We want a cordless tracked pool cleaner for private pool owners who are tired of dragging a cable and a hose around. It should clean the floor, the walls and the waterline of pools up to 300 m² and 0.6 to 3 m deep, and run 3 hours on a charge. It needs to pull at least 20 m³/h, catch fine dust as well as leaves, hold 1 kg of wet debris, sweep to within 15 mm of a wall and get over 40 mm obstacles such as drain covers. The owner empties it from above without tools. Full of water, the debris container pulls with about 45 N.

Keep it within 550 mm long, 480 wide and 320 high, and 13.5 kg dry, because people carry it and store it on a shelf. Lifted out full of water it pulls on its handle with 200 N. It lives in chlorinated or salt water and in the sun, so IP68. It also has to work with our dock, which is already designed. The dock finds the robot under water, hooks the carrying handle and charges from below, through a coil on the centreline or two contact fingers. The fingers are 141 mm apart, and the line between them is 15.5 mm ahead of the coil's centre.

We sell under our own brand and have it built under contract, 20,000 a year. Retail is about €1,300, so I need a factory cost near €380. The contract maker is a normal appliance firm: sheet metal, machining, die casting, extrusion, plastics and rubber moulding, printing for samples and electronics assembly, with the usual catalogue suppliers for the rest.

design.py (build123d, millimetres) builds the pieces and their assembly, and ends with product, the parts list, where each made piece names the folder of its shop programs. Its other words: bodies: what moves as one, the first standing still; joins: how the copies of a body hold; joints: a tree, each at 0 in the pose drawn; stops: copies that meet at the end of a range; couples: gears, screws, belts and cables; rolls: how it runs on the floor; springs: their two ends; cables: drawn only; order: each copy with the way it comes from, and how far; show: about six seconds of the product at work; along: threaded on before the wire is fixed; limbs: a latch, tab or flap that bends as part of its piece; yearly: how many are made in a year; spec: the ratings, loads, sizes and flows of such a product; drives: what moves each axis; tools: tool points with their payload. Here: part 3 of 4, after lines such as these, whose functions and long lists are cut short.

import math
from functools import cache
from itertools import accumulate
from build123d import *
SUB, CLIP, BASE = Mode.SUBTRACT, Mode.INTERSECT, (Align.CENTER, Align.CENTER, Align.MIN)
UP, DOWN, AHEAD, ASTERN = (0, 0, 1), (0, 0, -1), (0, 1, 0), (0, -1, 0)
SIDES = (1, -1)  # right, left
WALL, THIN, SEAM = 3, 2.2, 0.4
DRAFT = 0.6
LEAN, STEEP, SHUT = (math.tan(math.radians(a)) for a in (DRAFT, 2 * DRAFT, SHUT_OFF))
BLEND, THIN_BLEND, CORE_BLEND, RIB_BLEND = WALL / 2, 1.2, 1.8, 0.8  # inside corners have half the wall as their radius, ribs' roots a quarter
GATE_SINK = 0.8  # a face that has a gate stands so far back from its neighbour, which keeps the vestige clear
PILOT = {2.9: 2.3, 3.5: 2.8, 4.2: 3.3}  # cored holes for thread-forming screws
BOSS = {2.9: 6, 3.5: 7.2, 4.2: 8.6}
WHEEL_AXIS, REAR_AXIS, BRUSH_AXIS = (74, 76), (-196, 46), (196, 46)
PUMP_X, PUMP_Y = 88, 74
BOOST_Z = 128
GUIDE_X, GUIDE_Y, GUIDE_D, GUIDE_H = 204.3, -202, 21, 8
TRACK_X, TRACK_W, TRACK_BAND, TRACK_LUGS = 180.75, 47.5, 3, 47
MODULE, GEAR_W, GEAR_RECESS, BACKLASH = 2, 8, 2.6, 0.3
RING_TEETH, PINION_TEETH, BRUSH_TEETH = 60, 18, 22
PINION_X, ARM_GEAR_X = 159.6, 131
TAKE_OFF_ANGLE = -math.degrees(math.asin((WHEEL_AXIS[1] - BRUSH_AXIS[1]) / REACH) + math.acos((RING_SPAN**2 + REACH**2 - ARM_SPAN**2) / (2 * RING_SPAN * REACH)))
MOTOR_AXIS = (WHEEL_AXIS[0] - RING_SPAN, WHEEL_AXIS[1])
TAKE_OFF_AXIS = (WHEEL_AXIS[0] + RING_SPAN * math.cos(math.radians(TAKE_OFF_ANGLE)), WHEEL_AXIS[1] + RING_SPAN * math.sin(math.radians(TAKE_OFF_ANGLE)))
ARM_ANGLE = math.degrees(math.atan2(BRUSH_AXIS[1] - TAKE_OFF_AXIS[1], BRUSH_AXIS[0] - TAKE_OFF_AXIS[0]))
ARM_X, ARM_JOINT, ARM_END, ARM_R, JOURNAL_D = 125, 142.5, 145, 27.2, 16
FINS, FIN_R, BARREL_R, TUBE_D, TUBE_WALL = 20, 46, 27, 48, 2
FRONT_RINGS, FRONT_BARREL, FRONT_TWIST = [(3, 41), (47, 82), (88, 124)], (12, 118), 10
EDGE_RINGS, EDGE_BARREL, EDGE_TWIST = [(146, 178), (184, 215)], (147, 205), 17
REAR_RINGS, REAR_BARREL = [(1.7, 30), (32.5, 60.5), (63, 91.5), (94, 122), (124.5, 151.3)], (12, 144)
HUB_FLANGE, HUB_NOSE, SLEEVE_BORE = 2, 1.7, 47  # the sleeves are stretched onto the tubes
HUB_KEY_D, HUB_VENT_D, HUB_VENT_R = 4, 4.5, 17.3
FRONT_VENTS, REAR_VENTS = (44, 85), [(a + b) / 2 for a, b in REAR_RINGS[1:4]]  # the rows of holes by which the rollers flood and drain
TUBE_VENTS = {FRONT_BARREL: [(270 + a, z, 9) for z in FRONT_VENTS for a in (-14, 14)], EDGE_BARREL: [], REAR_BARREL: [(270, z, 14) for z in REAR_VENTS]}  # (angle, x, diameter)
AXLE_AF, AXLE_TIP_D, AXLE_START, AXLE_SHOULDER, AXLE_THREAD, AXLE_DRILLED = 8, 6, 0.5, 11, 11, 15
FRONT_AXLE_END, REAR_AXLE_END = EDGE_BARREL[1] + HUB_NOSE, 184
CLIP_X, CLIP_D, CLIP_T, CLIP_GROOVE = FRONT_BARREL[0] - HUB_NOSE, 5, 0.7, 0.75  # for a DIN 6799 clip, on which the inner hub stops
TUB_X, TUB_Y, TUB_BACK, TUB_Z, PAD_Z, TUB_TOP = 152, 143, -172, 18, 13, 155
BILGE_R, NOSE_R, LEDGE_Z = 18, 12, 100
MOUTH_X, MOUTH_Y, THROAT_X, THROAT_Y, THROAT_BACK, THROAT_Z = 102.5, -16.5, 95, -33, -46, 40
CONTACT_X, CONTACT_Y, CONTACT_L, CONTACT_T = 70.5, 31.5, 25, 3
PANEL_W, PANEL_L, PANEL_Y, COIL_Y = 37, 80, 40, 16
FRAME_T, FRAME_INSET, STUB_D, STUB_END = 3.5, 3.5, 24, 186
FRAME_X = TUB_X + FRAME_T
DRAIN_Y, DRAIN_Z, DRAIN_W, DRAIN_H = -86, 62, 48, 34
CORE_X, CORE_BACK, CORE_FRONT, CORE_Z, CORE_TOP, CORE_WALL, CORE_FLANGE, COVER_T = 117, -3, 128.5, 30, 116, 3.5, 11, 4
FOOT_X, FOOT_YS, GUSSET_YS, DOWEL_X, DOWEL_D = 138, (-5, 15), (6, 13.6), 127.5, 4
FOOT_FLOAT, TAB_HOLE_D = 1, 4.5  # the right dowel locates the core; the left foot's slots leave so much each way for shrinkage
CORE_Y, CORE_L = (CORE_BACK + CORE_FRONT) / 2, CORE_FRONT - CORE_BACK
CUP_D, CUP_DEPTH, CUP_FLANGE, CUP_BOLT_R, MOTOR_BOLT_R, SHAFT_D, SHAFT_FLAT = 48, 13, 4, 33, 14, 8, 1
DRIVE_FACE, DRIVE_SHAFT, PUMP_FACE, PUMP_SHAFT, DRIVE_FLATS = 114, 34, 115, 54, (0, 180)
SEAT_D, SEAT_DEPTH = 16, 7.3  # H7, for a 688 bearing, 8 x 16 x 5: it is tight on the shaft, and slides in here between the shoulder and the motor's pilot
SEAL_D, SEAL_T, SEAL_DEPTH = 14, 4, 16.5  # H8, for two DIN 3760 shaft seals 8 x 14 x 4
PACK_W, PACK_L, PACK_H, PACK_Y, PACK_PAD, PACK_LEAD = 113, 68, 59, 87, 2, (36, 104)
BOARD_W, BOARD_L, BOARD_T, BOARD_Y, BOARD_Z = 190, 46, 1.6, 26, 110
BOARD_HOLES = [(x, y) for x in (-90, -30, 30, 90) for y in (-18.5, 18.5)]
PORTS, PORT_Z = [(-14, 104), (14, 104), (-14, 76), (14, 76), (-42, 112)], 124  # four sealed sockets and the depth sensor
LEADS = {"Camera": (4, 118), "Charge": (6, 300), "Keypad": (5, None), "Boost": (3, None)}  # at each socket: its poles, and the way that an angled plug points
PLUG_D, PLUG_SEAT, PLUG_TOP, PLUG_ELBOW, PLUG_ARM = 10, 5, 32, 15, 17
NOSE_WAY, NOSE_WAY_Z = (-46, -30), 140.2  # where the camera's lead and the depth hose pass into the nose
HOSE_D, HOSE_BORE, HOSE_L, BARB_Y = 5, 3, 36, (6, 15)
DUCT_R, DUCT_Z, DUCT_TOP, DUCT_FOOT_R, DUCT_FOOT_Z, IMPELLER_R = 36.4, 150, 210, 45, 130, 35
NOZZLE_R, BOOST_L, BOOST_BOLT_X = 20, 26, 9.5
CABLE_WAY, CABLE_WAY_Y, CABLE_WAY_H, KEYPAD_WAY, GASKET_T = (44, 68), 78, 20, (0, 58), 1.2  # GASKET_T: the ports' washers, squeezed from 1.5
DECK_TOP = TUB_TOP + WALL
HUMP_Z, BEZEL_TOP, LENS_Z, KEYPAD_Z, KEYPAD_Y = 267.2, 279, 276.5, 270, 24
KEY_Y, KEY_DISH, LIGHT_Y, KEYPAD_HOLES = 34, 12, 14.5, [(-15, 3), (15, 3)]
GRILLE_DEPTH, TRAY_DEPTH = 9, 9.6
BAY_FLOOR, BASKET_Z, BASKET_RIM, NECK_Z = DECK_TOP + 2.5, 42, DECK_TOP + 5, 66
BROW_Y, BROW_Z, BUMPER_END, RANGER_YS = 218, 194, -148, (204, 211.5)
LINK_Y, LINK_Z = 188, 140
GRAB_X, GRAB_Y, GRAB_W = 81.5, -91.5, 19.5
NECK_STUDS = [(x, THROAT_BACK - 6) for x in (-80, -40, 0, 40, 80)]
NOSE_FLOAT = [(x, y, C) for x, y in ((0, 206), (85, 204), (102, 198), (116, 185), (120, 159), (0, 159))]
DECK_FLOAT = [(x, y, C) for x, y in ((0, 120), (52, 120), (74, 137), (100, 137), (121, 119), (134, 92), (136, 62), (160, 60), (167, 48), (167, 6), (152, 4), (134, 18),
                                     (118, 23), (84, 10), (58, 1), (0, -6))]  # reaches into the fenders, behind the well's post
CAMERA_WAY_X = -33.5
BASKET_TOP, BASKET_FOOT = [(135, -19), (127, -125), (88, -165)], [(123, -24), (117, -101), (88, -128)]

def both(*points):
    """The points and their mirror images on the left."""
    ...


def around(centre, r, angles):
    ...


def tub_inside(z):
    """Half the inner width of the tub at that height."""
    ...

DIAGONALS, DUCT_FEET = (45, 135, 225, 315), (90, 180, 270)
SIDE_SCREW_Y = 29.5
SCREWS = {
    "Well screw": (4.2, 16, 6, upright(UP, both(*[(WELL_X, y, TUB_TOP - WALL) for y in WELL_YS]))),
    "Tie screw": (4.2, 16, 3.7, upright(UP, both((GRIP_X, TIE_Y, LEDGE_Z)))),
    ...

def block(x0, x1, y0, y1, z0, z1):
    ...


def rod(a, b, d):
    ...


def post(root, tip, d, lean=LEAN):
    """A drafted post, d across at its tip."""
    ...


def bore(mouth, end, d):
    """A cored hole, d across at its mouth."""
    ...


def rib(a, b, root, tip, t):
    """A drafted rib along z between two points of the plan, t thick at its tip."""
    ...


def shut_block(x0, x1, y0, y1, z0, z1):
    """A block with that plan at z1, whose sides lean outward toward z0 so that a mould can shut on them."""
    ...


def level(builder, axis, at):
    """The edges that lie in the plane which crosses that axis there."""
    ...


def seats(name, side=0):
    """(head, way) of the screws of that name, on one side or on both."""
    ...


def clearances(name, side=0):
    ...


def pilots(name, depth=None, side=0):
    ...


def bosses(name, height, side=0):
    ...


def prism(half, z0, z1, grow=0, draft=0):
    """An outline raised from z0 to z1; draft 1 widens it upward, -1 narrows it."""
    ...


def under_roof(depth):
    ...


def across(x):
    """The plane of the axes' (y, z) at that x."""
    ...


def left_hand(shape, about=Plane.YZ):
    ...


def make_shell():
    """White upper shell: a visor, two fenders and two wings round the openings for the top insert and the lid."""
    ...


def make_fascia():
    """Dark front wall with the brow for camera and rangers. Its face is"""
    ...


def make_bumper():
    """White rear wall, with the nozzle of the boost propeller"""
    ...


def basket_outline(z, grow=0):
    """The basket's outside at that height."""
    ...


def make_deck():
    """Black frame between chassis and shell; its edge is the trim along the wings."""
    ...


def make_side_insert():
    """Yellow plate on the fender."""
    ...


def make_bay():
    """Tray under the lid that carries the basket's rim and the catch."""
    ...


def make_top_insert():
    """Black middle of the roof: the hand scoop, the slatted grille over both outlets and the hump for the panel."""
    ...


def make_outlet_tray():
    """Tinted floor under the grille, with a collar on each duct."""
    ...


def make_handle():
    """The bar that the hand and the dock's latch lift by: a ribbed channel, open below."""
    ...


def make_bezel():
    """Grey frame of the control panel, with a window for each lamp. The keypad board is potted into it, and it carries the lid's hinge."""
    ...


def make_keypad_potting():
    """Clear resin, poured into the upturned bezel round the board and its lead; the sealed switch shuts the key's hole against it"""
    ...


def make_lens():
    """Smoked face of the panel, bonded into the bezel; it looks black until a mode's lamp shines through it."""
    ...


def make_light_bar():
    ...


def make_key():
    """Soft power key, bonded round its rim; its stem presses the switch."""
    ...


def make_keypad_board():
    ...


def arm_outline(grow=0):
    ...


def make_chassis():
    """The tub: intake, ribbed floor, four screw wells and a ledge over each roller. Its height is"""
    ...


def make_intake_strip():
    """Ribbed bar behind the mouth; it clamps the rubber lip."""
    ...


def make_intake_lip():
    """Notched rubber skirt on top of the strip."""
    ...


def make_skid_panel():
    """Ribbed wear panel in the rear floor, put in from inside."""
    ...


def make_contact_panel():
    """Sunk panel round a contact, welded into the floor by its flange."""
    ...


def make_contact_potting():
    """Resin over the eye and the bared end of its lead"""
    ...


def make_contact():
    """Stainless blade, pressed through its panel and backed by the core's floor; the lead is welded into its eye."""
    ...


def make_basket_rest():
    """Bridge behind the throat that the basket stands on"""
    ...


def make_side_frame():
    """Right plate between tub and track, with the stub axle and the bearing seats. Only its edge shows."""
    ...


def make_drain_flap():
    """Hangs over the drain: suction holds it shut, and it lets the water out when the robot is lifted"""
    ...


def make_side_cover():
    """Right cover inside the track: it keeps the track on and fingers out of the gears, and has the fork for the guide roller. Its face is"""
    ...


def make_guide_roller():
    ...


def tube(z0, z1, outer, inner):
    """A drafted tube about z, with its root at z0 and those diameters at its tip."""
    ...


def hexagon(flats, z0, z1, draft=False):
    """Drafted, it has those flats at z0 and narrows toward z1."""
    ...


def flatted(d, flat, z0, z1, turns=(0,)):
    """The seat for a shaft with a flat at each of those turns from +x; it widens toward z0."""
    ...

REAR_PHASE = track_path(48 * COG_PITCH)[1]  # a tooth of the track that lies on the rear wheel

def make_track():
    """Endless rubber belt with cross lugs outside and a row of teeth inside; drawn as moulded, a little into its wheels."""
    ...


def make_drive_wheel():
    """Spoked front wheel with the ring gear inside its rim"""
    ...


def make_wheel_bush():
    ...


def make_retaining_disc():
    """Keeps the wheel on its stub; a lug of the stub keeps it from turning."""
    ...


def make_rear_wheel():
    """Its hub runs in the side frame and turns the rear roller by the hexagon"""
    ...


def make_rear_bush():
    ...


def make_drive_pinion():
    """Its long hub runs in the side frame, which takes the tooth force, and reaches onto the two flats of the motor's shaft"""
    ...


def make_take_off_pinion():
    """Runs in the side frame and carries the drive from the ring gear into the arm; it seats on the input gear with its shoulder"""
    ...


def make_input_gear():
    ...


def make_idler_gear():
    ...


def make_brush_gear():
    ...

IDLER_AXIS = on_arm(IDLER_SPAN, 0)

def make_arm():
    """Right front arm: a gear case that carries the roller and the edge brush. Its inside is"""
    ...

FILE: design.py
def make_arm_cover():
    with BuildPart() as p:
        extrude(across(ARM_JOINT) * arm_outline(), ARM_END - ARM_JOINT)
        add([post((ARM_END - 1, at.Y, at.Z), (tub_inside(at.Z - 4), at.Y, at.Z), 7.6) for at, _ in seats("Arm screw", 1)])  # bear on the tub's wall
        add([post((ARM_END - 1, at.Y, at.Z), at + way * 2.2, 9.2) for at, way in seats("Arm cover screw", 1)] + [post((ARM_END - 1, *IDLER_AXIS), (ARM_GEAR_X + GEAR_W + 1, *IDLER_AXIS), 11)])
        add(extrude(across(ARM_JOINT) * arm_outline(-0.2), tub_inside(TUB_Z) - 0.2 - ARM_JOINT, mode=Mode.PRIVATE) & block(ARM_END - 1, TUB_X, TUB_Y - 2.6, TUB_Y - 0.6, 0, 100))  # closes the tub's window
        add([post((ARM_END + 1, at.Y, at.Z), at, 6) for at, _ in seats("Arm cover screw", 1)] + clearances("Arm screw", 1) + clearances("Arm cover screw", 1), mode=SUB)
        add([rod((130, *axis), (150, *axis), JOURNAL_D + 0.3) for axis in (TAKE_OFF_AXIS, BRUSH_AXIS)] + [rod((130, *IDLER_AXIS), (ARM_END - 1.5, *IDLER_AXIS), 6.1)], mode=SUB)
    return p.part


# ================================================================ Rollers; z is the robot's x
def sleeve(rings, barrel, twist, holes=()):
    """A soft barrel with rings of fins. twist(z) is how far the fins have turned; the end fins lean out past the barrel."""
    start, end = rings[0][0], rings[-1][1]
    section = [(BARREL_R - 1.5, -1.15), (FIN_R, -0.65), (FIN_R, 0.65), (BARREL_R - 1.5, 1.15)]
    fins = []
    for a, b in rings:
        foot = max(a, barrel[0] + 0.5), min(b, barrel[1] - 0.5)
        ends = [[Vector(r, t, root if r < FIN_R else tip).rotate(Axis.Z, -twist(tip)) for r, t in section] for root, tip in zip(foot, (a, b))]
        fins.append(Solid.make_loft([Wire.make_polygon(points) for points in ends], True))
    with BuildPart() as p:
        with Locations((0, 0, barrel[0])):
            Cylinder(BARREL_R, barrel[1] - barrel[0], align=BASE)
        with PolarLocations(0, FINS, 90):
            add(fins)
        add([rod((0, 0, start - 1), (0, 0, end + 1), SLEEVE_BORE)] + [Rot(0, 0, a - twist(z)) * rod((20, 0, z), (30, 0, z), 2.5) for a, z in holes], mode=SUB)
    return p.part


def make_front_sleeve():
    """Right half; the slant of its fins grows outward and sweeps dirt to the middle."""
    twist = lambda z: FRONT_TWIST * (z / FRONT_RINGS[-1][1]) ** 2
    return sleeve(FRONT_RINGS, FRONT_BARREL, twist, [(270 + a, z) for z in FRONT_VENTS for a in (-21, -7, 7, 21)])


def make_edge_brush():
    return sleeve(EDGE_RINGS, EDGE_BARREL, lambda z: EDGE_TWIST * (z - EDGE_RINGS[0][0]) / (EDGE_RINGS[-1][1] - EDGE_RINGS[0][0]))


def make_rear_sleeve():
    return sleeve(REAR_RINGS, REAR_BARREL, lambda z: 0, [(270 + a, z + d) for z in REAR_VENTS for d in (-4.7, 4.7) for a in (-9, 9)])


def tube_length(barrel):
    return barrel[1] - barrel[0] - 2 * HUB_FLANGE


def tube_holes(barrel):
    """(angle, height, diameter): a notch in each end for the hub's key, and the holes under those of the sleeve."""
    return [(0, z, HUB_KEY_D) for z in (0, tube_length(barrel))] + [(a, x - barrel[0] - HUB_FLANGE, d) for a, x, d in TUBE_VENTS[barrel]]


def roller_tube(barrel):
    with BuildPart() as p:
        with BuildSketch():
            Circle(TUBE_D / 2)
            Circle(TUBE_D / 2 - TUBE_WALL, mode=SUB)
        extrude(amount=tube_length(barrel))
        add([Rot(0, 0, a) * rod((15, 0, z), (TUBE_D, 0, z), d) for a, z, d in tube_holes(barrel)], mode=SUB)
    return p.part


def make_front_tube():
    return roller_tube(FRONT_BARREL)


def make_edge_tube():
    return roller_tube(EDGE_BARREL)


def make_rear_tube():
    return roller_tube(REAR_BARREL)


def make_roller_hub():
    """Keyed and cemented into each end of a roller's tube; it slides onto the hexagon, and the tube floods through its vents. z = 0 is its outer face."""
    bore = TUBE_D - 2 * TUBE_WALL
    with BuildPart() as p:
        Cylinder(TUBE_D / 2 - 0.2, HUB_FLANGE, align=BASE)
        add(block(-TUBE_D, 0.2 + GATE_SINK - TUBE_D / 2, -10, 10, 0, HUB_FLANGE), mode=SUB)  # flat for the gate
        add([tube(1, 12, bore - 0.35, bore - 4), post((0, 0, 1), (0, 0, 12), 13.2, STEEP), tube(1, -HUB_NOSE, 29, 25), post((0, 0, 1), (0, 0, -HUB_NOSE), 12)])
        add([rib(*around((0, 0), 6, [a]), *around((0, 0), bore / 2 - 1.5, [a]), 1, 9, 1.2) for a in range(0, 360, 60)])
        add(rod((bore / 2 - 1, 0, HUB_FLANGE), (TUBE_D / 2 - 0.4, 0, HUB_FLANGE), HUB_KEY_D - 0.2))
        add([hexagon(AXLE_AF + 0.12, -3, 13), post((0, 0, 13), (0, 0, 3.5), 9.6, STEEP)], mode=SUB)
        with BuildSketch(), PolarLocations(HUB_VENT_R, 6, 30):
            Circle(HUB_VENT_D / 2)
        extrude(amount=HUB_FLANGE, mode=SUB)
    return p.part


def axle(end):
    """Stainless hexagon with a journal for the centre support, a groove for its clip and a tapped outer end"""
    with BuildPart() as p:
        add(hexagon(AXLE_AF, AXLE_START, end))
        with BuildSketch(Plane.XZ):
            Polygon((0, AXLE_START), (AXLE_TIP_D / 2 - 0.5, AXLE_START), (AXLE_TIP_D / 2, AXLE_START + 0.5), (AXLE_TIP_D / 2, AXLE_SHOULDER), (AXLE_AF / 2 - 0.2, AXLE_SHOULDER),
                    (AXLE_AF / 2 + 0.8, AXLE_SHOULDER + 1), (AXLE_AF / 2 + 0.8, end - 1), (AXLE_AF / 2 - 0.2, end), (2, end), (2, end - AXLE_THREAD), (1.65, end - AXLE_THREAD),
                    (1.65, end - AXLE_DRILLED), (0, end - AXLE_DRILLED - 0.6), align=None)
        revolve(axis=Axis.Z, mode=CLIP)
        add(Pos(0, 0, CLIP_X - CLIP_GROOVE) * ring(AXLE_AF, CLIP_D, CLIP_GROOVE), mode=SUB)
    return p.part


def make_front_axle():
    return axle(FRONT_AXLE_END)


def make_rear_axle():
    return axle(REAR_AXLE_END)


def make_centre_support():
    """Thin web between the roller halves, with a bearing for both axles; drawn as it sits at the front."""
    (y, z), heights = BRUSH_AXIS, [at.Z for at, way in seats("Support screw") if way.Y > 0]
    with BuildPart() as p:
        with BuildSketch(Plane.YZ):
            Polygon((TUB_Y, heights[0] - 4), (y, z - 13), (y, z + 13), (TUB_Y, heights[1] + 4), align=None)
            with Locations(BRUSH_AXIS):
                Circle(13)
        extrude(amount=1.3, both=True)
        add([across(0) * Pos(y, z) * tube(0, s * end, outer, inner) for s in SIDES for end, outer, inner in ((10, 19.5, 16), (CLIP_X - CLIP_T - 0.3, 10.6, 5))])
        add([rod((0, TUB_Y, h), (0, TUB_Y + 6.9, h), BOSS[2.9]) for h in heights])
        add([post((s * 11, y, z), (0, y, z), AXLE_TIP_D + 0.2) for s in SIDES] + [rod((0, TUB_Y - 1, h), (0, TUB_Y + 6.95, h), PILOT[2.9]) for h in heights], mode=SUB)
    return p.part


# ================================================================ Sealed core
def core_outline(grow, z):
    with BuildSketch(Plane.XY.offset(z)) as s, Locations((0, CORE_Y)):
        RectangleRounded(2 * (CORE_X + grow), CORE_L + 2 * grow, 7 + grow)
    return s.sketch


def core_body(inset):
    with BuildPart() as p:
        extrude(core_outline(-inset, CORE_TOP), CORE_Z + inset - CORE_TOP, taper=1)
    return p.part


def port_pad(root, top):
    """Seat for an output housing about z: a ring with four screw bosses, each tied to it by a rib."""
    ties = [rib(*around((0, 0), CUP_D / 2 + 2, [a]), *around((0, 0), CUP_BOLT_R - 2.5, [a]), root, top - 1, 2.4) for a in DIAGONALS]
    return [post((0, 0, root), (0, 0, top), CUP_D + 6.6, STEEP), *ties] + [post((*q, root), (*q, top), BOSS[3.5], STEEP) for q in around((0, 0), CUP_BOLT_R, DIAGONALS)]


def port_bore(top):
    """The housing's bore, stepped for its O-ring."""
    return [post((0, 0, top), (0, 0, top - 16), CUP_D + 0.15), post((0, 0, top + 1), (0, 0, top - 2.8), CUP_D + 3.1, STEEP)]


def on_axis(s, axis, angle=0, x=0):
    """Places a piece whose z runs outward along an axis of that side; angle is seen from the right."""
    return Plane((s * x, *axis), (0, 1, 0), (s, 0, 0)).location * Rot(0, 0, s * angle)


def make_core_box():
    """Dry box for the motors and the battery, with a groove in its flange for the seal; its ribbed feet sit on dowels, the right one in a hole and the left one in a slot."""
    floor, seat = CORE_Z + CORE_WALL, DRIVE_FACE + CUP_DEPTH
    with BuildPart() as p:
        add(core_body(0))
        fillet(level(p, Axis.Z, CORE_Z), 4)
        extrude(core_outline(CORE_FLANGE, CORE_TOP), -4)
        fillet(p.edges(Select.NEW).group_by(Axis.Z)[0], CORE_BLEND)
        add([on_axis(s, MOTOR_AXIS) * part for s in SIDES for part in port_pad(CORE_X - 3, seat)])
        add([block(s * 110, s * (FOOT_X + 5), *FOOT_YS, CORE_Z, CORE_Z + 4) for s in SIDES] + [block(s * 13, s * 27, CORE_FRONT + 5, 157, CORE_TOP - 4, CORE_TOP) for s in SIDES])
        add([Solid.make_loft([Wire.make_polygon([(s * x, y + a * t, z) for a, z in ((-1, CORE_Z + 1), (1, CORE_Z + 1), (1, top), (-1, top))])
                              for x, t, top in ((CORE_X - 3, 1.3, CORE_Z + 17), (FOOT_X + 4, 0.9, CORE_Z + 5))], True) for s in SIDES for y in GUSSET_YS])
        add([post(at + way * 7, at + way * 14, BOSS[3.5] - 0.2) for at, way in seats("Flange screw") if at.Y != SIDE_SCREW_Y])
        add([on_axis(s, (SIDE_SCREW_Y, CORE_TOP - 6.5)) * rib((0, -3.5), (0, 3.5), CORE_X - 2, CORE_X + 9.5, 6) for s in SIDES])  # the boss over the drive's port
        add(core_body(CORE_WALL), mode=SUB)
        fillet(level(p, Axis.Z, floor), CORE_BLEND)
        extrude(core_outline(2, CORE_TOP) - core_outline(-1.8, CORE_TOP), -2.2, mode=SUB)
        fillet(level(p, Axis.Z, CORE_TOP - 2.2), 0.5)
        add(bosses("Case screw", 12))
        add([rib(a, b, floor - 1, floor + 8, 1.8) for a, b in (((-100, 20), (100, 20)), ((-100, 44), (100, 44)), *[((x, 56), (x, 118)) for x in (-92, 92)])])
        add([on_axis(s, MOTOR_AXIS) * part for s in SIDES for part in port_bore(seat)], mode=SUB)
        add(pilots("Drive screw", 10.6) + pilots("Case screw", 11.5) + pilots("Flange screw", 10.5), mode=SUB)
        add([rod(at, at + way * 4, TAB_HOLE_D) for at, way in seats("Core screw") if at.Z == CORE_TOP], mode=SUB)
        with BuildSketch(Plane.XY.offset(CORE_Z)):
            for x, d in ((DOWEL_X, DOWEL_D + 0.1), (FOOT_X, SCREWS["Core screw"][0] + 0.5)):
                with Locations((x, 0)):
                    Circle(d / 2)
                with Locations((-x, 0)):
                    SlotCenterToCenter(2 * FOOT_FLOAT, d)
        extrude(amount=4, mode=SUB)
    return p.part


def make_core_seal():
    """Moulded cord of 3, squeezed to the groove's 2.2."""
    with BuildPart() as p:
        with BuildSketch(Plane.XZ.offset(-CORE_Y)), Locations((CORE_X + 0.1, 0)):
            Circle(1.5)
        sweep(path=core_outline(0.1, 0).wire())
    return p.part


def cover_moulding():
    top, seat = CORE_TOP + COVER_T, PUMP_FACE + CUP_DEPTH
    with BuildPart() as p:
        extrude(core_outline(CORE_FLANGE, CORE_TOP), COVER_T, taper=1)
        add([Pos(x, y) * part for x, y in both((PUMP_X, PUMP_Y)) for part in port_pad(top - 1, seat)])
        add(bosses("Duct screw", DUCT_FOOT_Z - top + 1))
        add(extrude(core_outline(0, top - 1), 6, taper=1, mode=Mode.PRIVATE) - extrude(core_outline(-2.6, top - 1), 6, taper=-1, mode=Mode.PRIVATE))  # stiffens the cover over the seal
        add([post((*q, top - 1), (*q, PORT_Z), 18.5, STEEP) for q in PORTS] + bosses("Board screw", CORE_TOP - BOARD_Z + 1))
        add([rib((-56, y), (56, y), top - 1, top + 6, 2) for y in (14, 38, 58)] + [rib((x, 0), (x, 58), top - 1, top + 6, 2) for x in (-56, 0, 56)])
        add([Pos(x, y) * part for x, y in both((PUMP_X, PUMP_Y)) for part in port_bore(seat)] + [bore((*q, PORT_Z + 1), (*q, CORE_TOP - 1), 10.4) for q in PORTS], mode=SUB)
        add(pilots("Pump screw", 10) + pilots("Duct screw", 11) + clearances("Flange screw") + pilots("Board screw", 8.5), mode=SUB)
    return p.part


def make_core_cover():
    """Carries the pumps and the main board, and comes off upward; its five ports are tapped M12 x 1.5."""
    with BuildPart() as p:
        add(cover_moulding())
        with Locations([(*q, PORT_Z) for q in PORTS]):
            Hole(6, PORT_Z - CORE_TOP + 1)
    return p.part


def housing_moulding():
    with BuildPart() as p:
        with BuildSketch(Plane.XZ):
            r, top = CUP_D / 2, CUP_DEPTH + CUP_FLANGE
            seat, seal = SEAT_D / 2 - 0.1, SEAL_D / 2 - 0.1  # as moulded
            Polygon((seat + 0.6, 0), (r - 0.8, 0), (r - 0.14, 1.5), (r, CUP_DEPTH), (r + 4, CUP_DEPTH), (r + 4, top), (r - 2.6, top), (r - 2.9, 3.5), (10.15, 3.5), (9.9, 20), (4.4, 20), (4.4, SEAL_DEPTH + 1.6),
                    (seal - 0.1, SEAL_DEPTH), (seal, SEAT_DEPTH + 1.1), (seal + 0.4, SEAT_DEPTH + 0.4), (seat - 0.08, SEAT_DEPTH), (seat, 0.6), align=None)
        revolve(axis=Axis.Z)
        with BuildSketch(Plane.XY.offset(CUP_DEPTH)), PolarLocations(CUP_BOLT_R - 3, 4, 45):
            SlotOverall(14, 8)
        extrude(amount=CUP_FLANGE)
        add([rod((*q, -1), (*q, 20), d) for r, d in ((CUP_BOLT_R, 4), (MOTOR_BOLT_R, 3.3)) for q in around((0, 0), r, DIAGONALS)], mode=SUB)
    return p.part


def make_output_housing():
    """Cup on a motor's face, z = 0. The seats for the bearing and for two lip seals are reamed, each behind a lead-in; the step between them is the bearing's shoulder."""
    with BuildPart() as p:
        add(housing_moulding())
        for d, depth in ((SEAT_D, SEAT_DEPTH), (SEAL_D, SEAL_DEPTH)):
            Cylinder(d / 2, depth, align=BASE, mode=SUB)
    return p.part


def make_battery_case():
    """Inner case, open below; it presses the pack onto its pad."""
    rim, top = CORE_Z + 15, CORE_Z + CORE_WALL + PACK_PAD - 0.6 + PACK_H
    with BuildPart() as p:
        with BuildSketch(Plane.XY.offset(rim)), Locations((0, PACK_Y)):
            RectangleRounded(PACK_W + 5.2, PACK_L + 5.2, 4)
        extrude(amount=top + 2 - rim, taper=0.55)
        fillet(level(p, Axis.Z, top + 2), THIN_BLEND + 2)
        add([block(at.X - math.copysign(9, at.X), at.X + math.copysign(4.5, at.X), at.Y - 5, at.Y + 5, rim, at.Z) for at, _ in seats("Case screw")])
        with BuildSketch(Plane.XY.offset(rim)), Locations((0, PACK_Y)):
            RectangleRounded(PACK_W + 1.3, PACK_L + 1.3, 2)
        extrude(amount=top - rim, taper=0.55, mode=SUB)
        fillet(level(p, Axis.Z, top), THIN_BLEND)
        add(clearances("Case screw") + [rod((*PACK_LEAD, top - 1), (*PACK_LEAD, top + 3), 22)], mode=SUB)
    return p.part


def make_battery_pad():
    with BuildPart() as p:
        with BuildSketch():
            RectangleRounded(PACK_W - 3, PACK_L - 4, 4)
        extrude(amount=PACK_PAD)
    return p.part


def make_main_board():
    with BuildPart() as p:
        with BuildSketch():
            RectangleRounded(BOARD_W, BOARD_L, 3)
            with Locations(BOARD_HOLES):
                Circle(1.6, mode=SUB)
        extrude(amount=BOARD_T)
    return p.part


# ================================================================ Pumps and boost
def blade(r0, r1, height, sweep, t, under=False):
    """One blade on +x, from radius r0 to r1. under: the room below its middle, which the mould's core fills; its sides lean."""
    wires = []
    for r, rise in ((r0, height), (r1, height * 0.72)):
        w, low = r * math.tan(math.radians(sweep / 2)), (height - rise) / 2 + 1
        lead, trail = low + t / 2, low + rise + t / 2
        lines = [(-w, lead), (w, trail), (w + 2 * (trail + 2) * SHUT, -2), (-w - 2 * (lead + 2) * SHUT, -2)] if under else [(-w, low + t), (w, low + rise + t), (w, low + rise), (-w, low)]
        wires.append(Wire.make_polygon([(r + (under and r == r1) * (trail - z) * SHUT, y, z) for y, z in lines]))
    return Solid.make_loft(wires, True)


IMPELLER = dict(count=5, r0=10.5, r1=IMPELLER_R + 1, height=7, sweep=54, t=1.8)  # pitched to take 0.11 N m at 2800 rpm and 13 m3/h
PROPELLER = dict(count=3, r0=3.5, r1=NOZZLE_R - 0.5, height=7, sweep=70, t=2)


def under_blades(count, **form):
    return [Rot(0, 0, 360 * k / count) * blade(**form, under=True) for k in range(count)]


def bladed(count, hub, length, **form):
    with BuildPart() as p:
        with PolarLocations(0, count):
            add(blade(**form))
        Cylinder(form["r1"] - 1, 60, mode=CLIP)
        add(post((0, 0, 0), (0, 0, length), hub, STEEP))
        add([post((0, 0, length), (0, 0, 0), hub + 2.2 * length * STEEP, STEEP) & room for room in under_blades(count, **form)])  # under a blade the hub's draft is reversed
    return p.part


def make_impeller():
    """Axial, five blades; the shaft ends 18 above its lower face"""
    with BuildPart() as p:
        add(bladed(hub=25, length=21, **IMPELLER))
        add(post((0, 0, -1), (0, 0, 18), 20.6, STEEP) - post((0, 0, 19), (0, 0, 6), 12.8, STEEP), mode=SUB)
        add([flatted(SHAFT_D + 0.1, SHAFT_FLAT, 0, 18), rod((0, 0, 17), (0, 0, 22), 4.4)], mode=SUB)
    return p.part


def make_propeller():
    """Of the rear boost"""
    with BuildPart() as p:
        add(bladed(hub=10, length=11, **PROPELLER))
        add([flatted(5.1, 0.5, -1, 9), rod((0, 0, 8), (0, 0, 12), 3.3)], mode=SUB)
    return p.part


def duct_windows():
    """Water comes in between the legs. These widen upward, for the mould shuts on the run of their sides."""
    legs = [Rot(0, 0, a) * shut_block(30, 55, -5.5, 5.5, DUCT_Z + 1, DUCT_FOOT_Z - 1) for a in DUCT_FEET]
    return post((0, 0, DUCT_FOOT_Z), (0, 0, DUCT_Z), 97, SHUT) - legs


def make_duct():
    """Stands round the right impeller on three legs; the left one is the same piece turned round."""
    with BuildPart() as p:
        add(post((0, 0, DUCT_FOOT_Z), (0, 0, DUCT_TOP), 2 * DUCT_R + 4))
        with BuildSketch(Plane.XY.offset(DUCT_FOOT_Z)), Locations([Location(q, a) for a in DUCT_FEET for q in around((0, 0), DUCT_FOOT_R - 3, [a])]):
            RectangleRounded(15, 12, 3)
        extrude(amount=WALL)
        add(duct_windows(), mode=SUB)
        add([post((0, 0, DUCT_FOOT_Z - 1), (0, 0, DUCT_TOP + 1), 2 * DUCT_R - 0.8)] + [rod((*q, DUCT_FOOT_Z - 1), (*q, DUCT_FOOT_Z + 4), 4) for q in around((0, 0), DUCT_FOOT_R, DUCT_FEET)], mode=SUB)
    return p.part


def make_guard():
    """Honeycomb in the duct's mouth, shut in by the outlet tray's collar; z = 0 is the duct's top."""
    with BuildPart() as p:
        with BuildSketch(Plane.XY.offset(-1)):
            Circle(DUCT_R - 1)
            with Locations([((i + j % 2 / 2) * 15, j * 22) for i in range(-3, 3) for j in range(-2, 3)]):
                Polygon((6.8, -7.6), (6.8, 7.6), (0, 13), (-6.8, 7.6), (-6.8, -7.6), (0, -13), align=None, mode=SUB)
        extrude(amount=WALL)
        with BuildSketch(Plane.XZ):
            Polygon((DUCT_R - 2.3, -3), (DUCT_R - 0.9, -3), (DUCT_R - 0.55, -2.4), (DUCT_R - 0.55, 0), (DUCT_R + 1.8, 0), (DUCT_R + 1.8, 2), (DUCT_R - 2.45, 2), align=None)
        revolve(axis=Axis.Z)
    return p.part


def make_nose_float():
    """Closed-cell block on the front ledge, with a pocket for the dock link and a channel for the camera's lead"""
    with BuildPart() as p:
        add(prism(NOSE_FLOAT, LEDGE_Z + 3.5, TUB_TOP - 0.5, 0, -2))
        add([rib((-36, 200), (27, 200), TUB_TOP, LINK_Z - 15.5, 28), rib((CAMERA_WAY_X, 150), (CAMERA_WAY_X, 190), TUB_TOP, NOSE_WAY_Z - 3, 5)], mode=SUB)
    return p.part


def make_deck_float():
    """Closed-cell block round the ducts and out into the fenders, high up so that the robot rights itself. It covers the deck's cable way; the keypad's plug is pushed through its hole"""
    top = DUCT_TOP + 12  # stays under the bend of the keypad's lead
    with BuildPart() as p:
        add(prism(DECK_FLOAT, DECK_TOP, top, 0, -2))
        add(under_roof(TRAY_DEPTH + THIN + 1), mode=CLIP)  # clears the outlet tray
        holes = both((PUMP_X, PUMP_Y, 2 * DUCT_R + 6.2)) + [(at.X, at.Y, 16.5) for at, _ in seats("Tower screw")] + [(*KEYPAD_WAY, PLUG_D - 3)]
        add([post((x, y, top + 1), (x, y, DECK_TOP - 1), d, STEEP) for x, y, d in holes], mode=SUB)
        with BuildSketch(Plane.XY.offset(DECK_TOP)), Locations((0, CABLE_WAY_Y)):
            RectangleRounded(*CABLE_WAY, 6)
        extrude(amount=CABLE_WAY_H, taper=2, mode=SUB)
    return p.part


# ================================================================ Filter basket
def basket_body(grow, z0, z1):
    return Solid.make_loft([basket_outline(z, grow).outer_wire() for z in (z0, z1)], True)


def neck(grow, z0, z1):
    with BuildPart() as p:
        with BuildSketch(Plane.XY.offset(z0)), Locations((0, (THROAT_Y + THROAT_BACK) / 2)):
            RectangleRounded(2 * (THROAT_X + grow), THROAT_Y - THROAT_BACK + 2 * grow, 3 + grow)
        extrude(amount=z1 - z0, taper=DRAFT)
    return p.part


CATCH_W, CATCH_H, CATCH_T, EYE_W, EYE_Z, CATCH_BITE = 20, 26, 2, 10, (11, 17), 1.6  # a springy tab on each side of the rim


def basket_windows():
    """The openings in each wall, by the way that it faces; the last of each side is the eye of its catch."""
    rows = ((52, 96), (101, 145))
    side = [(y - 10, y + 10, *row) for y in (-58, -82) for row in rows] + [(-44, -32, *row) for row in rows] + [(-124, -98, *rows[0]), (-140, -120, *rows[1]), (-116, -96, *rows[1])]
    side += [(GRAB_Y - EYE_W / 2, GRAB_Y + EYE_W / 2, *(BASKET_RIM + z for z in EYE_Z))]
    return {"+Y": [block(x - 15, x + 15, -30, 0, *row) for x in range(-85, 86, 34) for row in rows],
            "-Y": [block(x - 15, x + 15, -180, -115, *row) for x in range(-51, 52, 34) for row in rows],
            **{way: [block(s * 88, s * 150, *window) for window in side] for s, way in zip(SIDES, ("+X", "-X"))}}


def make_basket():
    """Windowed frame for the mesh, with a neck over the intake. The thumbs spread its two tabs to free the cover. Below its rim it is"""
    with BuildPart() as p:
        add(basket_body(0, BASKET_Z, BASKET_RIM))
        extrude(basket_outline(BAY_FLOOR, 4), BASKET_RIM - BAY_FLOOR, dir=UP)
        add(basket_body(-THIN, BASKET_Z + THIN, BASKET_RIM + 1), mode=SUB)
        add([neck(THIN, THROAT_Z + 0.2, NECK_Z)] + [post((*q, BASKET_Z + 1), (*q, NECK_Z), 6) for q in NECK_STUDS])
        add([rib(q, (q[0], THROAT_BACK - 1), BASKET_Z + 1, NECK_Z, 1.4) for q in NECK_STUDS] + [rod((*q, NECK_Z - 1), (*q, NECK_Z + 1.2), 4.8) for q in NECK_STUDS])
        add([neck(0, THROAT_Z - 1, NECK_Z + 1)] + [post((*q, BASKET_Z - 1), (*q, NECK_Z - 10), 2.8) for q in NECK_STUDS] + pilots("Flap screw"), mode=SUB)
        add([catch_frame(s) * rib((0.5 + CATCH_T / 2, -CATCH_W / 2), (0.5 + CATCH_T / 2, CATCH_W / 2), -1, CATCH_H, CATCH_T - 0.3) for s in SIDES])
        add([window for wall in basket_windows().values() for window in wall], mode=SUB)
    return p.part


def make_intake_flap():
    """Lies on the neck and keeps the debris in when the pumps stop."""
    with BuildPart() as p:
        with BuildSketch():
            with Locations((0, THROAT_BACK + 2)):
                RectangleRounded(2 * THROAT_X + 4, 26, 3)
            with Locations(NECK_STUDS):
                Circle(2.5, mode=SUB)
        extrude(amount=1.5)
    return p.part


def catch_frame(s):
    """On the rim at the cover's edge, in line with the handle: x points outward."""
    t = (BASKET_RIM - BASKET_Z) / (BAY_FLOOR - BASKET_Z)
    a, b = (Vector(u) + (Vector(v) - Vector(u)) * t for u, v in zip(BASKET_FOOT[:2], BASKET_TOP[:2]))
    at, turn = a + (b - a) * ((GRAB_Y - a.Y) / (b.Y - a.Y)), math.degrees(math.atan2(a.X - b.X, a.Y - b.Y))
    return Pos(s * at.X, at.Y, BASKET_RIM) * Rot(0, 0, 90 - s * (90 + turn))


def under_nose(s, top=EYE_Z[0] + 0.6, back=-0.45):
    """The room under a nose of the cover, open downward. Its three free sides lean, for the mould shuts on them; the nose's own sides run on from them."""
    rings = []
    for z in (-4, top):
        flare = (EYE_Z[1] - z) * SHUT
        x0, x1, y = back - (top - z) * LEAN, 0.6 + CATCH_BITE + flare, EYE_W / 2 - 1 + flare
        rings.append(Wire.make_polygon([(x0, -y, z), (x1, -y, z), (x1, y, z), (x0, y, z)]))
    return catch_frame(s) * Solid.make_loft(rings, True)


def make_basket_cover():
    """Dark top of the basket. Two ribs carry the handle's pull to the posts at its sides; their noses lie in the eyes of the basket's tabs, and a load only leans them further in."""
    top, tip = EYE_Z[1] - 0.15, 0.6 + CATCH_BITE
    with BuildPart() as p:
        extrude(basket_outline(BASKET_RIM, 0), THIN, dir=UP)
        extrude(basket_outline(BASKET_RIM - 3, -THIN - 0.25) - basket_outline(BASKET_RIM - 3, -THIN - 2), 4, dir=UP)
        add([rib((-124, y), (124, y), BASKET_RIM + 1, BASKET_RIM - 12, 1.4) for y in (GRAB_Y - 6, GRAB_Y + 6)])
        for s in SIDES:
            add(catch_frame(s) * rib((-1.3, -7), (-1.3, 7), 1, top, 1.9))
            add([catch_frame(s) * Solid.make_loft([Wire.make_polygon([(x, y + a * t, z) for x, a in ((-1.5, -1), (-1.5, 1), (back, 1), (back, -1))])
                                                   for z, t, back in ((1, 0.9, -14), (top - 1, 0.7, -2.4))], True) for y in (-6, 6)])
            with BuildSketch(Plane(catch_frame(s) * Plane.XZ.location)):
                Polygon((-1, top), (-1, EYE_Z[0] + 0.6), (0.1, EYE_Z[0] + 0.6), (tip, top - 1.2), (tip, top), align=None)
            add(extrude(amount=EYE_W / 2, both=True, mode=Mode.PRIVATE) & under_nose(s, EYE_Z[1], -1.5))
        add(clearances("Grab screw") + [under_nose(s) for s in SIDES], mode=SUB)
    return p.part


def grab_arch():
    with BuildPart() as p:
        with BuildSketch(Plane.XZ.offset(-GRAB_Y)), Locations((0, BASKET_RIM + THIN + 11)):
            Trapezoid(2 * GRAB_X - 40, 26, 80)
        extrude(amount=GRAB_W, both=True)
    return p.part


def make_basket_handle():
    """Bar on the basket's cover, to lift the basket by. Its height is"""
    with BuildPart() as p:
        with BuildSketch(Plane.XY.offset(BASKET_RIM + THIN)), Locations((0, GRAB_Y)):
            RectangleRounded(2 * GRAB_X, GRAB_W, 4)
        extrude(amount=32, taper=1)
        with BuildSketch(Plane.XY.offset(BASKET_RIM + THIN)), Locations((0, GRAB_Y)):
            RectangleRounded(2 * (GRAB_X - THIN), GRAB_W - 2 * THIN, 2)
        add(extrude(amount=32 - THIN, taper=1, mode=Mode.PRIVATE) - bosses("Grab screw", 31), mode=SUB)
        add([grab_arch(), *pilots("Grab screw", 28)], mode=SUB)
    return p.part


# ================================================================ Bought parts
def tapping_screw(d, length):
    """ISO 7049 pan head; the shank points to -z."""
    head, high = round(1.9 * d, 1), round(0.83 * d, 1)
    with BuildPart() as p:
        with BuildSketch(Plane.XZ):
            Polygon((0, -length), (0.1 * d, -length), (d / 2, 0.8 * d - length), (d / 2, 0), (head / 2, 0), (head / 2, 0.55 * high), (0.33 * head, high), (0, high), align=None)
        revolve(axis=Axis.Z)
        with Locations((0, 0, high)):
            for turn in (0, 90):
                Box(0.55 * head, 0.2 * d, high, rotation=(0, 0, turn), mode=SUB)
    return p.part


def machine_screw(d, length):
    """ISO 7045 pan head."""
    head, high = {3: (5.6, 2.4), 4: (8, 3.1)}[d]
    with BuildPart() as p:
        with BuildSketch(Plane.XZ):
            Polygon((0, -length), (0.38 * d, -length), (d / 2, 0.12 * d - length), (d / 2, 0), (head / 2, 0), (head / 2, 0.45 * high), (0.3 * head, high), (0, high), align=None)
        revolve(axis=Axis.Z)
        with Locations((0, 0, high)):
            for turn in (0, 90):
                Box(0.55 * head, 0.2 * d, high, rotation=(0, 0, turn), mode=SUB)
    return p.part


def ring(outer, inner, height):
    with BuildPart() as p:
        Cylinder(outer / 2, height, align=BASE)
        Cylinder(inner / 2, height, align=BASE, mode=SUB)
    return p.part


def dowel(d, length):
    with BuildPart() as p:
        Cylinder(d / 2, length, align=BASE)
        chamfer(p.edges().filter_by(GeomType.CIRCLE), d / 10)
    return p.part


def make_axle_clip():
    with BuildPart() as p:
        with BuildSketch():
            Circle(5.5)
            Circle(CLIP_D / 2, mode=SUB)
            Polygon((0, -2.1), (1.4, -2.1), (6, -3.2), (6, 3.2), (1.4, 2.1), (0, 2.1), align=None, mode=SUB)
        extrude(amount=CLIP_T)
    return p.part


def make_o_ring():
    with BuildPart() as p:
        Torus(CUP_D / 2 + 1, 1)
    return p.part

def make_lip_seal():
    """8 x 14 x 4; its lip is drawn into the shaft."""
    with BuildPart() as p:
        with BuildSketch(Plane.XZ):
            Polygon((4.5, 0), (7.1, 0), (7.1, SEAL_T), (6.1, SEAL_T), (6.1, 1.2), (5.3, 1.2), (5, 3.5), (4.3, 3.5), (3.85, 2.7), align=None)
        revolve(axis=Axis.Z)
    return p.part


def motor_case(steps, shaft_d=SHAFT_D):
    """A motor behind its face, z = 0: (diameter, length) of each step; a pilot of 16 and four M3 on a circle of 28."""
    with BuildPart() as p:
        z = 0
        for d, length in steps:
            add(rod((0, 0, z), (0, 0, z - length), d))
            z -= length
        Cylinder(7.95, 2, align=BASE)
        add([rod((0, 0, -20), (0, 0, 3), shaft_d + 0.2)] + [rod((*q, -7), (*q, 0), 3) for q in around((0, 0), MOTOR_BOLT_R, DIAGONALS)], mode=SUB)
    return p.part


def motor_shaft(length, d=SHAFT_D, flat=SHAFT_FLAT, tap=4, turns=(0,)):
    with BuildPart() as p:
        add(rod((0, 0, -19.9), (0, 0, length), d))
        chamfer(p.edges().sort_by(Axis.Z)[-1], 0.4)
        add([Rot(0, 0, turn) * block(d / 2 - flat, d, -d, d, length - 12.5, length) for turn in turns] + [rod((0, 0, length - 10), (0, 0, length), tap)], mode=SUB)
    return p.part


def make_boost_motor():
    """Potted, for use under water; its back with two M3 is at z = -BOOST_L."""
    with BuildPart() as p:
        add(rod((0, 0, -BOOST_L), (0, 0, 0), 24))
        chamfer(p.edges().sort_by(Axis.Z)[-1], 3)
        add([rod((0, 0, -20), (0, 0, 1), 5.2)] + [rod((x, 0, -BOOST_L), (x, 0, 7 - BOOST_L), 3) for x in (-BOOST_BOLT_X, BOOST_BOLT_X)], mode=SUB)
    return p.part


def make_battery():
    with BuildPart() as p:
        Box(PACK_W, PACK_L, PACK_H, align=BASE)
        fillet(p.edges().filter_by(Axis.Y), 9)
        fillet(p.faces().sort_by(Axis.Y)[0].edges() + p.faces().sort_by(Axis.Y)[-1].edges(), 1.5)
    return p.part


def make_port_socket():
    """Sealed M8 socket; it comes with short leads to a plug for the main board, which passes the port."""
    with BuildPart() as p:
        add([rod((0, 0, -8), (0, 0, 0), 12), hexagon(15, 0, PLUG_SEAT), rod((0, 0, 0), (0, 0, PLUG_SEAT + 6), 8)])
        add(rod((0, 0, PLUG_SEAT + 1), (0, 0, PLUG_SEAT + 6), 5.6), mode=SUB)
    return p.part


def make_plug(angled):
    """M8 plug, moulded onto its lead; z = 0 is the mouth of its nut, and an angled one leaves along +x."""
    elbow = PLUG_ELBOW - PLUG_SEAT
    with BuildPart() as p:
        Cylinder(PLUG_D / 2, elbow + 5, align=BASE)
        add(post((0, 0, elbow), (PLUG_ARM, 0, elbow), 6, 0.06) if angled else post((0, 0, elbow), (0, 0, PLUG_TOP - PLUG_SEAT), 6, 0.1))
        Cylinder(4, 6.5, align=BASE, mode=SUB)
    return p.part


def make_depth_sensor():
    """Its swivel barb takes the hose that brings it the pressure outside the pumps' suction."""
    z = NOSE_WAY_Z - PORT_Z - GASKET_T
    with BuildPart() as p:
        add([rod((0, 0, -8), (0, 0, 0), 12), hexagon(16, 0, 7), rod((0, 0, 7), (0, 0, z + 4), 9), rod((0, 0, z), (0, BARB_Y[0], z), 6), rod((0, 0, z), (0, BARB_Y[1], z), HOSE_BORE + 0.4)])
        add(rod((0, 0, z), (0, BARB_Y[1], z), 2), mode=SUB)
    return p.part


def make_camera():
    """Sealed pod with the vision processor; its dome port stands in the brow's window."""
    with BuildPart() as p:
        add([block(-22, 22, 188, BROW_Y - 4, BROW_Z - 16, BROW_Z + 16), block(-32, 32, 196, 199, BROW_Z - 6, BROW_Z + 6), rod((0, 200, BROW_Z), (0, BROW_Y - 0.5, BROW_Z), 24)])
        add([rod((0, BROW_Y - 2, BROW_Z), (0, BROW_Y, BROW_Z), 15)] + clearances("Sensor screw"), mode=SUB)
    return p.part


def make_ranger():
    """The right one, sealed, looking sideways through its window; z = 0 is the height of its screw."""
    with BuildPart() as p:
        with BuildSketch(Plane.XZ.offset(-199)):
            Polygon((49, -4), (64.5, -4), (58, 14), (49, 14), align=None)
        extrude(amount=199 - RANGER_YS[1] - 1)
        add(block(39, 52, 196, 199, -4, 4))
        add(rod((44, 195, 0), (44, 200, 0), 3.4), mode=SUB)
    return p.part


def make_link():
    """Potted ultrasonic transducer that talks to the dock."""
    with BuildPart() as p:
        add([rod((0, 0, 0), (0, 0, 22), 28), block(-25, 25, -5, 5, 7, 9.5)])
        add([rod((x, 0, 0), (x, 0, 12), 3.4) for x in (-21, 21)], mode=SUB)
    return p.part


def make_desiccant():
    with BuildPart() as p:
        Box(60, 19, 12, align=BASE)
        fillet(p.edges(), 3)
    return p.part


def make_mesh():
    with BuildPart() as p:
        add(basket_body(-THIN, 48, 148))
        add(basket_body(-THIN - 0.4, 47, 149), mode=SUB)
    return p.part


def make_filter_pad():
    """The replaceable fine layer, inside the coarse one; its pleats are left off"""
    with BuildPart() as p:
        add(basket_body(-THIN - 0.4, 48, 147))
        add(basket_body(-THIN - 4, 47, 148), mode=SUB)
    return p.part


# ================================================================ Places
def screws(name):
    d, length, _, places = SCREWS[name]
    screw = tapping_screw(d, length)
    return [Plane(at, z_dir=-Vector(way)).location * screw for at, way in places]


def outward(piece, axis, angle=0, x=0):
    """A copy on each side, on that axis."""
    return [on_axis(s, axis, angle, x) * piece for s in SIDES]


def at_port(name, plug=False):
    """Places that lead's socket, or its plug."""
    return Pos(*PORTS[list(LEADS).index(name)], PORT_Z + GASKET_T + plug * PLUG_SEAT) * Rot(0, 0, plug * (LEADS[name][1] or 0))


def vents_down(s, axis, turn, x=0):
    """Places a roller's piece on that side, with its holes toward the floor."""
    return on_axis(s, axis, turn + 90 - 90 * s, x)


# Each gear's first tooth, in degrees from ahead and seen from the right, so that all are in mesh
TAKE_OFF_PHASE = TAKE_OFF_ANGLE * (1 - RING_TEETH / PINION_TEETH)
IDLER_PHASE = ARM_ANGLE + 180 + (180 - (TAKE_OFF_PHASE - ARM_ANGLE) * PINION_TEETH) / BRUSH_TEETH
BRUSH_PHASE = ARM_ANGLE + 180 + 11 * 180 / BRUSH_TEETH - (IDLER_PHASE - ARM_ANGLE)
BRUSH_TURN, REAR_TURN = ((phase + 30) % 60 - 30 for phase in (BRUSH_PHASE, REAR_PHASE))  # of the rollers, on their hexagons
UNITS = [on_axis(s, MOTOR_AXIS, 0, DRIVE_FACE) for s in SIDES] + [Pos(s * PUMP_X, PUMP_Y, PUMP_FACE) for s in SIDES]  # the faces of the drive and pump motors
SHAFT_ENDS = (DRIVE_SHAFT, DRIVE_SHAFT, PUMP_SHAFT, PUMP_SHAFT)
BOOST = Plane((0, TUB_BACK - BOOST_L, BOOST_Z), (1, 0, 0), ASTERN).location
BOOST_SHAFT = 13
ROLLERS = [(BRUSH_AXIS, BRUSH_TURN, FRONT_BARREL), (BRUSH_AXIS, BRUSH_TURN, EDGE_BARREL), (REAR_AXIS, REAR_TURN, REAR_BARREL)]
AXLES = [(BRUSH_AXIS, FRONT_AXLE_END), (REAR_AXIS, REAR_AXLE_END)]
INSERT_TURN = 5  # the fender runs in toward the back

if __name__ == "__main__":
    side_frame, side_cover, arm, arm_cover = make_side_frame(), make_side_cover(), make_arm(), make_arm_cover()
    front_sleeve, edge_brush, rear_sleeve, hub, track = make_front_sleeve(), make_edge_brush(), make_rear_sleeve(), make_roller_hub(), make_track()
    m3, m4, washer, port_socket = machine_screw(3, 8), machine_screw(4, 10), ring(12, 4.3, 1), make_port_socket()
    assembly = Compound(children=[
        make_chassis(),  # Chassis-1
        make_intake_strip(),  # Intake strip-1
        Pos(0, 0, TUB_Z - 1.5) * make_intake_lip(),  # Intake lip-1
        make_skid_panel(),  # Skid panel-1
        *[Pos(s * CONTACT_X, PANEL_Y, PAD_Z + 1) * piece for piece in [make_contact_panel()] for s in SIDES],  # Contact panel
        *[across(s * CONTACT_X - CONTACT_T / 2) * Pos(CONTACT_Y, PAD_Z + 1) * piece for piece in [make_contact()] for s in SIDES],  # Contact
        *[Pos(s * CONTACT_X, CONTACT_Y, PAD_Z + 1) * Rot(0, 0, 90 - 90 * s) * Pos(0, PANEL_Y - CONTACT_Y) * piece for piece in [make_contact_potting()] for s in SIDES],  # Contact potting
        Pos(0, COIL_Y, PAD_Z + WALL) * ring(56, 10, 8),  # Charging coil-1
        make_basket_rest(),  # Basket rest-1
        side_frame,  # Right frame-1
        left_hand(side_frame),  # Left frame-1
        side_cover,  # Right cover-1
        left_hand(side_cover),  # Left cover-1
        *[across(x) * Pos(DRAIN_Y, DRAIN_Z) * piece for piece in [make_drain_flap()] for x in (FRAME_X, -FRAME_X - 1.5)],  # Drain flap
        *[Pos(s * GUIDE_X, GUIDE_Y, REAR_AXIS[1] - GUIDE_H / 2) * piece for piece in [make_guide_roller()] for s in SIDES],  # Guide roller
        *[Pos(s * GUIDE_X, GUIDE_Y, REAR_AXIS[1] - 7) * dowel(4, 14) for s in SIDES],  # Guide pin
        *[Pos(s * TRACK_X, 0, 0) * track for s in SIDES],  # Track
        *outward(make_drive_wheel(), WHEEL_AXIS),  # Drive wheel
        *outward(make_wheel_bush(), WHEEL_AXIS),  # Wheel bush
        *outward(make_retaining_disc(), WHEEL_AXIS, 0, STUB_END),  # Retaining disc
        *outward(make_rear_wheel(), REAR_AXIS, REAR_PHASE),  # Rear wheel
        *outward(make_rear_bush(), REAR_AXIS),  # Rear bush
        *outward(make_drive_pinion(), MOTOR_AXIS),  # Drive pinion
        *outward(make_take_off_pinion(), TAKE_OFF_AXIS, TAKE_OFF_PHASE),  # Take-off pinion
        *outward(make_input_gear(), TAKE_OFF_AXIS, TAKE_OFF_PHASE),  # Input gear
        *outward(make_idler_gear(), IDLER_AXIS, IDLER_PHASE),  # Idler gear
        *outward(dowel(6, 16), IDLER_AXIS, 0, ARM_X + 1.8),  # Idler pin
        *outward(make_brush_gear(), BRUSH_AXIS, BRUSH_PHASE),  # Brush gear
        arm,  # Right arm-1
        left_hand(arm),  # Left arm-1
        arm_cover,  # Right arm cover-1
        left_hand(arm_cover),  # Left arm cover-1
        *[Rot(0, 0, turn) * piece for piece in [make_centre_support()] for turn in (0, 180)],  # Centre support
        *outward(make_front_axle(), BRUSH_AXIS, BRUSH_PHASE),  # Front axle
        *outward(make_rear_axle(), REAR_AXIS, REAR_PHASE),  # Rear axle
        *[vents_down(s, BRUSH_AXIS, BRUSH_TURN, FRONT_BARREL[0] + HUB_FLANGE) * piece for piece in [make_front_tube()] for s in SIDES],  # Front tube
        *[vents_down(s, BRUSH_AXIS, BRUSH_TURN, EDGE_BARREL[0] + HUB_FLANGE) * piece for piece in [make_edge_tube()] for s in SIDES],  # Edge tube
        *[vents_down(s, REAR_AXIS, REAR_TURN, REAR_BARREL[0] + HUB_FLANGE) * piece for piece in [make_rear_tube()] for s in SIDES],  # Rear tube
        *[vents_down(s, axis, turn, x) * Rot(flip, 0, 0) * hub for axis, turn, barrel in ROLLERS for s in SIDES for x, flip in zip(barrel, (0, 180))],  # Roller hub
        *outward(ring(44.4, 10, 106), REAR_AXIS, 0, sum(REAR_BARREL) / 2 - 53),  # Roller float
        on_axis(1, BRUSH_AXIS, BRUSH_TURN) * front_sleeve,  # Right front sleeve-1
        on_axis(-1, BRUSH_AXIS, BRUSH_TURN) * left_hand(front_sleeve, Plane.XZ),  # Left front sleeve-1
        on_axis(1, BRUSH_AXIS, BRUSH_TURN) * edge_brush,  # Right edge brush-1
        on_axis(-1, BRUSH_AXIS, BRUSH_TURN) * left_hand(edge_brush, Plane.XZ),  # Left edge brush-1
        *[vents_down(s, REAR_AXIS, REAR_TURN) * rear_sleeve for s in SIDES],  # Rear sleeve
        *[copy for axis, _ in AXLES for copy in outward(make_axle_clip(), axis, 90, CLIP_X - CLIP_T)],  # Axle clip
        *[copy for axis, end in AXLES for copy in outward(washer, axis, 0, end)],  # Axle washer
        *[copy for axis, end in AXLES for copy in outward(m4, axis, 0, end + 1)],  # Axle screw
        make_core_box(),  # Core box-1
        Pos(0, 0, CORE_TOP - 1.1) * make_core_seal(),  # Core seal-1
        make_core_cover(),  # Core cover-1
        *[unit * piece for piece in [make_output_housing()] for unit in UNITS],  # Output housing
        *[unit * Pos(0, 0, CUP_DEPTH - 1.4) * make_o_ring() for unit in UNITS],  # Housing O-ring
        *[unit * Pos(0, 0, z) * piece for piece in [make_lip_seal()] for unit in UNITS for z in (SEAL_DEPTH - SEAL_T, SEAL_DEPTH - 2 * SEAL_T)],  # Lip seal
        *[unit * Pos(0, 0, SEAT_DEPTH - 5) * ring(16, 10.8, 5) for unit in UNITS],  # Bearing outer ring
        *[unit * Pos(0, 0, SEAT_DEPTH - 5) * ring(10.6, SHAFT_D, 5) for unit in UNITS],  # Bearing inner ring
        *[unit * piece for piece in [motor_case([(36, 38), (34, 2), (36, 42), (30, 4)])] for unit in UNITS[:2]],  # Drive motor
        *[unit * piece for piece in [motor_shaft(DRIVE_SHAFT, turns=DRIVE_FLATS)] for unit in UNITS[:2]],  # Drive motor shaft
        *[unit * piece for piece in [motor_case([(42, 8), (41, 42), (42, 10)])] for unit in UNITS[2:]],  # Pump motor
        *[unit * piece for piece in [motor_shaft(PUMP_SHAFT)] for unit in UNITS[2:]],  # Pump motor shaft
        *[unit * Pos(*q, 3.5) * piece for piece in [ring(7.5, 3.6, 1)] for unit in UNITS for q in around((0, 0), MOTOR_BOLT_R, DIAGONALS)],  # Sealing washer
        *[unit * Pos(*q, 4.5) * piece for piece in [machine_screw(3, 10)] for unit in UNITS for q in around((0, 0), MOTOR_BOLT_R, DIAGONALS)],  # Motor screw
        *[unit * Pos(0, 0, end + WALL) * m4 for unit, end in zip(UNITS, SHAFT_ENDS)],  # Shaft screw
        *[unit * Pos(0, 0, PUMP_SHAFT - 18) * piece for piece in [make_impeller()] for unit in UNITS[2:]],  # Impeller
        *[Pos(s * PUMP_X, PUMP_Y) * Rot(0, 0, 90 - 90 * s) * piece for piece in [make_duct()] for s in SIDES],  # Duct
        *[Pos(s * PUMP_X, PUMP_Y, DUCT_TOP) * piece for piece in [make_guard()] for s in SIDES],  # Guard
        Pos(0, PACK_Y, CORE_Z + CORE_WALL) * make_battery_pad(),  # Battery pad-1
        Pos(0, PACK_Y, CORE_Z + CORE_WALL + PACK_PAD - 0.6) * make_battery(),  # Battery-1
        make_battery_case(),  # Battery case-1
        Pos(0, 32, CORE_Z + CORE_WALL) * make_desiccant(),  # Desiccant-1
        Pos(0, BOARD_Y, BOARD_Z) * Rot(0, 180, 0) * make_main_board(),  # Main board-1
        *[Pos(*q, PORT_Z) * piece for piece in [ring(16, 12, 1.5)] for q in PORTS],  # Gland washer
        at_port("Camera") * port_socket,  # Camera socket-1
        at_port("Camera", True) * make_plug(True),  # Camera plug-1
        at_port("Keypad") * port_socket,  # Keypad socket-1
        at_port("Keypad", True) * make_plug(False),  # Keypad plug-1
        at_port("Charge") * port_socket,  # Charge socket-1
        at_port("Charge", True) * make_plug(True),  # Charge plug-1
        at_port("Boost") * port_socket,  # Boost socket-1
        at_port("Boost", True) * make_plug(False),  # Boost plug-1
        Pos(*PORTS[4], PORT_Z + GASKET_T) * make_depth_sensor(),  # Depth sensor-1
        Plane((PORTS[4][0], PORTS[4][1] + BARB_Y[0], NOSE_WAY_Z), z_dir=AHEAD).location * ring(HOSE_D, HOSE_BORE, HOSE_L),  # Depth hose-1
        BOOST * make_boost_motor(),  # Boost motor-1
        BOOST * motor_shaft(BOOST_SHAFT, 5, 0.5, 3),  # Boost motor shaft-1
        BOOST * Pos(0, 0, BOOST_SHAFT - 9) * make_propeller(),  # Propeller-1
        BOOST * Pos(0, 0, BOOST_SHAFT + 2) * m3,  # Propeller screw-1
        *[BOOST * Pos(x, 0, -BOOST_L - 2.6) * Rot(180, 0, 0) * m3 for x in (BOOST_BOLT_X, -BOOST_BOLT_X)],  # Boost screw
        make_bumper(),  # Bumper-1
        make_fascia(),  # Fascia-1
        make_camera(),  # Camera-1
        Pos(0, 0, BROW_Z) * make_ranger(),  # Right ranger-1
        Pos(0, 0, BROW_Z) * left_hand(make_ranger()),  # Left ranger-1
        make_nose_float(),  # Nose float-1
        make_deck(),  # Deck-1
        make_deck_float(),  # Deck float-1
        Plane((0, LINK_Y, LINK_Z), (1, 0, 0), AHEAD).location * make_link(),  # Dock link-1
        make_bay(),  # Basket bay-1
        make_shell(),  # Shell-1
        *[Pos(s * 168, -28, TUB_TOP) * Rot(0, 0, 90 - s * (90 + INSERT_TURN)) * Pos(15.8, 0, 0) * piece for piece in [make_side_insert()] for s in SIDES],  # Side insert
        make_top_insert(),  # Top insert-1
        make_outlet_tray(),  # Outlet tray-1
        make_handle(),  # Handle-1
        make_keypad_potting(),  # Keypad potting-1
        make_bezel(),  # Bezel-1
        make_lens(),  # Lens-1
        Pos(0, LIGHT_Y, LENS_Z) * make_light_bar(),  # Light bar-1
        make_key(),  # Key-1
        Pos(0, KEYPAD_Y, KEYPAD_Z) * make_keypad_board(),  # Keypad board-1
        make_basket(),  # Basket-1
        make_mesh(),  # Filter mesh-1
        make_filter_pad(),  # Filter pad-1
        Pos(0, 0, NECK_Z) * make_intake_flap(),  # Intake flap-1
        *[Pos(*q, NECK_Z + 1.2) * piece for piece in [ring(9, 3.2, 0.8)] for q in NECK_STUDS],  # Flap washer
        make_basket_cover(),  # Basket cover-1
